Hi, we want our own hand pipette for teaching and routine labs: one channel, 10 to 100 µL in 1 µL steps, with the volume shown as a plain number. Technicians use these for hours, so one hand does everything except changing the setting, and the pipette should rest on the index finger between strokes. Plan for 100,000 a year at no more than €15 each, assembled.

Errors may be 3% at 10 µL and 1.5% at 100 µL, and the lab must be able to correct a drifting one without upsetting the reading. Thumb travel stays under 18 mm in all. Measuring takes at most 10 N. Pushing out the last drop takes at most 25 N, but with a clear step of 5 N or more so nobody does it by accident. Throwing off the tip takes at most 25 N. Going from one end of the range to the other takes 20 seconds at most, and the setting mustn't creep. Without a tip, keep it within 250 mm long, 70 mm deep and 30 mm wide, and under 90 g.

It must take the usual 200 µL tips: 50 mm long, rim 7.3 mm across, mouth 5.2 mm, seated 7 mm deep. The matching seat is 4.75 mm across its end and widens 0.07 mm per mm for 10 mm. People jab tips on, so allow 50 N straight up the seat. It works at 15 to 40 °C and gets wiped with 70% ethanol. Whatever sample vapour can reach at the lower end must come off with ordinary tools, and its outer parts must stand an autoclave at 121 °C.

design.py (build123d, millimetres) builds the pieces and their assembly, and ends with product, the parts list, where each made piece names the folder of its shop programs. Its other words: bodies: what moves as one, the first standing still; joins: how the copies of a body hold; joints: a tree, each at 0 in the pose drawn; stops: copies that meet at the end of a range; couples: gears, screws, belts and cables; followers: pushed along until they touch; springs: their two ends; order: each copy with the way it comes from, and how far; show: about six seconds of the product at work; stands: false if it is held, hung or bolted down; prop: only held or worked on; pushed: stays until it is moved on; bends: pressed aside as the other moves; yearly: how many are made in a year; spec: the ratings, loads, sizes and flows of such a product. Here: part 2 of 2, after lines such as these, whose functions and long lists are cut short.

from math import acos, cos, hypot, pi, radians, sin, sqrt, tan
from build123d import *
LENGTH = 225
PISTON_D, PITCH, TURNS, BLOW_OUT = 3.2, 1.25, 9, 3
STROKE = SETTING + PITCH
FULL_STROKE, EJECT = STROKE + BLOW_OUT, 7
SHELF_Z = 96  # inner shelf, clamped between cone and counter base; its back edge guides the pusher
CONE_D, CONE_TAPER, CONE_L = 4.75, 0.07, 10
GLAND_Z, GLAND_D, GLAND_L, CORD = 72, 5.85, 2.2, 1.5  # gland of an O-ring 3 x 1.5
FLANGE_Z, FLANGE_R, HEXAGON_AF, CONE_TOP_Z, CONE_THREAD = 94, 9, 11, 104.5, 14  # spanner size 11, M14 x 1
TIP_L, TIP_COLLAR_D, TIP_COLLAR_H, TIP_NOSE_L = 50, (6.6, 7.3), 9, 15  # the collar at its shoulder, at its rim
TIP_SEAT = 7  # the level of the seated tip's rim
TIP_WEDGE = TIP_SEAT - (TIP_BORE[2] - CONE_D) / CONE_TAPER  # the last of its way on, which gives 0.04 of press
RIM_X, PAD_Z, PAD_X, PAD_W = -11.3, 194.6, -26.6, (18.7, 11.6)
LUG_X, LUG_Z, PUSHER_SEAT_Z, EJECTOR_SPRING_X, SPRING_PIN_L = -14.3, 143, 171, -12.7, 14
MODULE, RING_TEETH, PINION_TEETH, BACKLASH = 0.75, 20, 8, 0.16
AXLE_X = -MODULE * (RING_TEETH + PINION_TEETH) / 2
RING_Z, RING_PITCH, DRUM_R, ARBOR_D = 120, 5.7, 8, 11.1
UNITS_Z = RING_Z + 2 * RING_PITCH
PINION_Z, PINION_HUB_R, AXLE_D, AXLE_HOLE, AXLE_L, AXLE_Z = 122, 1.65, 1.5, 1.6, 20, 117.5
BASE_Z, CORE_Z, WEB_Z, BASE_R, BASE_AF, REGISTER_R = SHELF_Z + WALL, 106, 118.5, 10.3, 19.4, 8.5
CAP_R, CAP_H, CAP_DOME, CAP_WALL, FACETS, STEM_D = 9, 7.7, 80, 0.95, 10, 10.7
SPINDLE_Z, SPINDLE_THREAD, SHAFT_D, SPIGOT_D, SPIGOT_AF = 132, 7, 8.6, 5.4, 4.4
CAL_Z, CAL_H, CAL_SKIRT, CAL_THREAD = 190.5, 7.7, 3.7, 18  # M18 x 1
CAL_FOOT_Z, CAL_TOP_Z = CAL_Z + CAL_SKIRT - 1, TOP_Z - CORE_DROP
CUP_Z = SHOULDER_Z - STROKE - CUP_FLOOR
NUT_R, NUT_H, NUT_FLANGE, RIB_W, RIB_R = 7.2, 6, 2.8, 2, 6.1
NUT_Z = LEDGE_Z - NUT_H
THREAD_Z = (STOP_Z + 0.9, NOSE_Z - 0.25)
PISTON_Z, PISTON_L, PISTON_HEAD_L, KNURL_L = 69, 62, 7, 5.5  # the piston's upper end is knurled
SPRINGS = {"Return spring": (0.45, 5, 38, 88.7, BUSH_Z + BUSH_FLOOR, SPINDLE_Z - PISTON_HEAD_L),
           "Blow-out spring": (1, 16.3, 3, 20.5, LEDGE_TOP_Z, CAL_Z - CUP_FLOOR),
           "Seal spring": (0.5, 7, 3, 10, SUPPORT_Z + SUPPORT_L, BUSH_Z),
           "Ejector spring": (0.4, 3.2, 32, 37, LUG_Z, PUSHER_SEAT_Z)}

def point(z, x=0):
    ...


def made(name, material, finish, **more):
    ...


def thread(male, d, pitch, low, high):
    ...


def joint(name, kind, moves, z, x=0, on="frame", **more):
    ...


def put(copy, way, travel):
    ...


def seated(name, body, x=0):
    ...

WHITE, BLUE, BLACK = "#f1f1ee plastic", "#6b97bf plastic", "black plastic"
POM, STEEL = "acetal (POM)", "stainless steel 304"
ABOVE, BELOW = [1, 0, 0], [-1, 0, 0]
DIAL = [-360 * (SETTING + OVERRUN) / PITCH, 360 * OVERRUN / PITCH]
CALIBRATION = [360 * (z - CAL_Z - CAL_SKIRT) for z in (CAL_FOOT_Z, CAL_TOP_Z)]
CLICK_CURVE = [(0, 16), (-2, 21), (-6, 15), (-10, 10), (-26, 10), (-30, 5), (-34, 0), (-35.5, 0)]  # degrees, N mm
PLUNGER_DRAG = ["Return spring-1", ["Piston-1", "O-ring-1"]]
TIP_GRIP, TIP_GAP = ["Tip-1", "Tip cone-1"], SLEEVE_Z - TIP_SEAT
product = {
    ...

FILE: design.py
    "pieces": {
        **made("Handle", "ABS", WHITE),
        **made("Hook cover", "PP", BLUE),
        **made("Window", "PC", "clear"),
        **made("Core frame", "PBT-GF30", BLACK, threads=thread(False, CAL_THREAD, 1, CAL_FOOT_Z, CAL_TOP_Z)),
        **made("Counter base", "PA6-GF30", BLACK, threads=thread(False, CONE_THREAD, 1, BASE_Z, CONE_TOP_Z + 0.7)),
        **made("Digit ring", POM, BLACK),
        **made("Units ring", POM, BLACK),
        **made("Carry pinion", POM, BLACK),
        **made("Click spring", "stainless spring steel 301", "stainless steel", flexible=True),
        **made("Spindle", POM, WHITE, threads=thread(True, SPINDLE_THREAD, PITCH, *(z - SPINDLE_Z for z in THREAD_Z))),
        **made("Travelling nut", POM, WHITE, threads=thread(False, SPINDLE_THREAD, PITCH, 0, NUT_H)),
        **made("Stop cup", POM, WHITE),
        **made("Calibration nut", POM, WHITE, threads=thread(True, CAL_THREAD, 1, CAL_SKIRT, CAL_H)),
        **made("Knob", "ABS", WHITE),
        **made("Cap", "PP", BLUE),
        **made("Piston", "stainless steel 316", "stainless steel"),
        **made("Piston head", POM, WHITE),
        **made("Seal support", POM, WHITE),
        **made("Spring bush", POM, WHITE),
        **made("Tip cone", "PVDF", BLACK, threads=thread(True, CONE_THREAD, 1, SHELF_Z + 1, CONE_TOP_Z)),
        **made("Ejector", POM, BLUE),
        **made("Ejector sleeve", "PP", BLUE),
        **{name: entry for spring in SPRINGS for name, entry in made(spring, STEEL, "stainless steel").items()},
        "O-ring": {"bought": "ORING 3x1.5", "material": "rubber FKM", "finish": "black rubber"},
        "Friction ring": {"bought": "ORING 15x1", "material": "rubber NBR", "finish": "black rubber"},
        "Pinion axle": {"bought": "ISO2338 1.5x20", "finish": "stainless steel"},
        "Knob screw": {"bought": "TAPPING 2.2x9.5", "finish": "stainless steel"},
        "Tip": {"bought": "pipette tip 200 µL, 7.3 x 50", "material": "PP medical", "finish": "clear", "grams": 0.28, "prop": True},
    },
    "bodies": {
        "frame": ["Handle-1"],
        "nut": ["Travelling nut-1"],
        "spindle": ["Spindle-1", "Knob-1", "Knob screw-1", "Cap-1"],
        "piston": ["Piston-1", "Piston head-1"],
        "calibration nut": ["Calibration nut-1", "Friction ring-1"],
        "cup": ["Stop cup-1"],
        "units": ["Units ring-1"],
        "tens pinion": ["Carry pinion-2"],
        "tens": ["Digit ring-2"],
        "hundreds pinion": ["Carry pinion-1"],
        "hundreds": ["Digit ring-1"],
        "ejector": ["Ejector-1", "Ejector sleeve-1"],  # the latch between them has 0.25 of end play
        "tip": ["Tip-1"],
    },
    "joins": [
        ["Core frame-1", "Handle-1", "press"],  # centres the core; the cone's thread and the base's barbs hold it down
        ["Counter base-1", "Core frame-1", "snap"],
        ["Window-1", "Handle-1", "glue"],
        ["Hook cover-1", "Handle-1", "snap"],
        ["Cap-1", "Knob-1", "snap"],
        ["Piston-1", "Piston head-1", "press"],
        ["Ejector sleeve-1", "Ejector-1", "snap"],
    ],
    "joints": [
        # the stroke at 100 µL; each turn toward 10 µL shortens it by a pitch
        joint("plunger", "slide", "nut", NUT_Z, range=[-FULL_STROKE, 0]),
        joint("volume", "screw", "spindle", NUT_Z, on="nut", pitch=PITCH, range=DIAL, holds_by=["Click spring-1", "Units ring-1"]),
        joint("piston", "slide", "piston", GLAND_Z, range=[-FULL_STROKE, 0]),
        joint("calibration", "screw", "calibration nut", CAL_Z, pitch=1, range=CALIBRATION, comes_out=True, holds_by=["Friction ring-1", "Core frame-1"]),
        # the cup is sprung against the calibration nut and rises with it, but needn't turn with it
        joint("cup", "slide", "cup", CUP_Z, on="calibration nut", range=[-BLOW_OUT, 0]),
        joint("units", "hinge", "units", UNITS_Z),
        joint("tens pinion", "hinge", "tens pinion", PINION_Z + RING_PITCH, AXLE_X),
        joint("tens", "hinge", "tens", RING_Z + RING_PITCH),
        joint("hundreds pinion", "hinge", "hundreds pinion", PINION_Z, AXLE_X),
        joint("hundreds", "hinge", "hundreds", RING_Z),
        joint("eject", "slide", "ejector", LUG_Z, EJECTOR_SPRING_X, range=[-EJECT, 0]),
        joint("tip", "slide", "tip", TIP_SEAT, range=[-TIP_L, 0], loose=True, holds_by=TIP_GRIP),
    ],
    "stops": [
        {"joint": "plunger", "at": 0, "between": ["Travelling nut-1", "Core frame-1"]},
        {"joint": "plunger", "at": -FULL_STROKE, "between": ["Knob-1", "Stop cup-1"]},
        {"joint": "volume", "at": DIAL[1], "between": ["Spindle-1", "Travelling nut-1"]},
        {"joint": "volume", "at": DIAL[0], "between": ["Knob-1", "Travelling nut-1"]},
        {"joint": "calibration", "at": CALIBRATION[0], "between": ["Calibration nut-1", "Core frame-1"]},
        {"joint": "cup", "at": 0, "between": ["Stop cup-1", "Calibration nut-1"]},
        {"joint": "cup", "at": -BLOW_OUT, "between": ["Stop cup-1", "Core frame-1"]},
        {"joint": "eject", "at": 0, "between": ["Ejector sleeve-1", "Tip cone-1"]},
        {"joint": "eject", "at": -EJECT, "between": ["Ejector-1", "Core frame-1"]},
    ],
    "couples": [
        {"follows": "units", "drive": "volume", "ratio": 1, "between": ["Units ring-1", "Spindle-1"]},
        {"follows": "hundreds", "drive": "hundreds pinion", "ratio": -PINION_TEETH / RING_TEETH, "between": ["Digit ring-1", "Carry pinion-1"]},
    ],
    "followers": [
        {"joint": "piston", "between": ["Piston head-1", "Spindle-1"], "toward": 1},
        {"joint": "cup", "between": ["Stop cup-1", "Knob-1"], "toward": 1},
        {"joint": "tens pinion", "between": ["Carry pinion-2", "Units ring-1"], "pushed": True},
        {"joint": "tens", "between": ["Digit ring-2", "Carry pinion-2"], "pushed": True},  # a full mesh of 8 to 20 teeth
        {"joint": "hundreds pinion", "between": ["Carry pinion-1", "Digit ring-2"], "pushed": True},
        {"joint": "tip", "between": ["Tip-1", "Ejector sleeve-1"], "pushed": True},
    ],
    "bends": [["Click spring-1", "Units ring-1"]],
    "springs": [seated("Return spring", "piston"), seated("Blow-out spring", "cup"), seated("Seal spring", "frame"),
                seated("Ejector spring", "ejector", EJECTOR_SPRING_X)],
    "order": [  # both nuts, the knob screw and the cone are turned along their threads
        {"put": ["Core frame-1"]},
        {"group": "screw", "steps": [{"put": ["Spindle-1"]}, put("Travelling nut-1", ABOVE, 30)]},
        put("@screw", BELOW, 95),
        put("Click spring-1", BELOW, 40),
        {"group": "counter", "steps": [{"put": ["Counter base-1"]}, put("Pinion axle-1", ABOVE, 20), put("Digit ring-1", ABOVE, 20), put("Carry pinion-1", ABOVE, 20),
                                       put("Digit ring-2", ABOVE, 15), put("Carry pinion-2", ABOVE, 15), put("Units ring-1", ABOVE, 10)]},
        put("@counter", BELOW, 40),
        put("Ejector spring-1", ABOVE, 65),
        {"group": "shell", "steps": [{"put": ["Handle-1"]}, put("Window-1", [0, -1, 0], 10)]},
        put("@shell", BELOW, 115),
        put("Blow-out spring-1", ABOVE, 30),
        put("Stop cup-1", ABOVE, 25),
        {"group": "adjuster", "steps": [{"put": ["Calibration nut-1"]}, put("Friction ring-1", BELOW, 5)]},
        put("@adjuster", ABOVE, 15),
        put("Knob-1", ABOVE, 20),
        put("Knob screw-1", ABOVE, 40),
        put("Cap-1", ABOVE, 12),
        {"group": "piston", "steps": [{"put": ["Piston-1"]}, put("Piston head-1", ABOVE, 10)]},
        {"group": "cylinder", "steps": [{"put": ["Tip cone-1"]}, put("O-ring-1", ABOVE, 40), put("Seal support-1", ABOVE, 35), put("Seal spring-1", ABOVE, 35),
                                        put("Spring bush-1", ABOVE, 30), put("Return spring-1", ABOVE, 50), put("@piston", ABOVE, 60)]},
        put("@cylinder", BELOW, 60),
        put("Ejector-1", ABOVE, 120),
        put("Ejector sleeve-1", BELOW, 100),  # latched while the button is held down
        put("Hook cover-1", ABOVE, 12),
        put("Tip-1", BELOW, CONE_L),
    ],
    "show": [
        {"move": {"plunger": -STROKE}, "seconds": 0.7},
        {"move": {"plunger": 0}, "seconds": 0.8},
        {"move": {"plunger": -FULL_STROKE}, "seconds": 0.9},
        {"move": {"plunger": 0}, "seconds": 0.5},
        {"move": {"eject": -EJECT}, "seconds": 1.2},
        {"move": {"eject": 0}, "seconds": 0.4},
        {"move": {"volume": -1800}, "seconds": 2.5},
    ],
    "spec": {
        "size": [LENGTH, 25, 60],
        "grams": 77,
        "mates": [["Tip cone-1", "tip cone 200"]],
        "wetted": ["Tip-1", "Tip cone-1", "O-ring-1", "Piston-1"],  # only the tip holds the sample; the rest meets vapour, or liquid drawn in by mistake
        "meets": ["water", "ethanol"],
        "range_c": [15, 40],
        "flows": [{"of": "air", "bar": 0.05, "in": point(1), "out": point(PISTON_Z - 2), "bore": 2}],
        "work": [{"drive": "plunger", "by": "finger", "out": "piston", "travel": FULL_STROKE},
                 {"drive": "eject", "by": "finger", "out": "eject", "travel": EJECT, "newtons": 17}],
        "loads": [{"joint": "plunger", "newtons": 25}, {"joint": "eject", "newtons": 30}, {"on": "Tip cone-1", "newtons": 50, "way": ABOVE, "at": point(0)}],
        "acts": [
            {"act": "lift", "mate": "bench", "grip": "Handle-1", "at": point(160), "by": ["weight"], "curve": [[0, 0.7], [50, 0.7]], "source": "worked"},
            {"act": "volume dial", "joint": "volume", "from": 0, "to": -72, "grip": "Cap-1", "at": point(LENGTH - CAP_H / 2, CAP_R), "hold": "Handle-1",
             "by": [["Click spring-1", "Units ring-1"], ["Spindle-1", "Travelling nut-1"], ["Piston-1", "O-ring-1"]],
             "curve": [[turn - 36 * k, torque] for k in range(2) for turn, torque in CLICK_CURVE] + [[-72, 0]], "source": "worked"},
            # the tip is pushed on by its collar; in a rack, the ends of its ribs take the same force
            {"act": "tip on", "joint": "tip", "from": -TIP_SEAT, "to": 0, "grip": "Tip-1", "at": point(TIP_SEAT - TIP_COLLAR_H / 2), "hold": "Handle-1",
             "by": [TIP_GRIP], "curve": [[-TIP_SEAT, 0], [-TIP_WEDGE, 0], [0, 27]], "source": "worked"},
            {"act": "plunger first stop", "joint": "plunger", "from": 0, "to": -STROKE, "grip": "Cap-1", "at": point(LENGTH), "hold": "Handle-1",
             "by": PLUNGER_DRAG, "curve": [[0, 6], [-STROKE, 7.3]], "source": "worked"},
            {"act": "release to draw", "joint": "plunger", "from": -STROKE, "to": 0, "grip": "Cap-1", "at": point(LENGTH), "hold": "Handle-1",
             "by": PLUNGER_DRAG, "curve": [[-STROKE, -4.5], [0, -3.2]], "source": "worked"},
            {"act": "plunger blow-out", "joint": "plunger", "from": -STROKE, "to": -FULL_STROKE, "grip": "Cap-1", "at": point(LENGTH), "hold": "Handle-1",
             "by": [*PLUNGER_DRAG, "Blow-out spring-1"], "curve": [[-STROKE, 7.3], [-STROKE - 0.1, 15.1], [-FULL_STROKE, 17.7]], "source": "worked"},
            {"act": "tip eject", "joint": "eject", "from": 0, "to": -EJECT, "grip": "Ejector-1", "at": point(PAD_Z + 4.5, -19), "hold": "Handle-1",
             "by": ["Ejector spring-1", TIP_GRIP],
             "curve": [[0, 2.9], [-TIP_GAP, 3.1], [-TIP_GAP - 0.05, 20], [-TIP_GAP - TIP_WEDGE, 3.3], [-EJECT, 5.1]], "source": "worked"},
        ],
    },
}
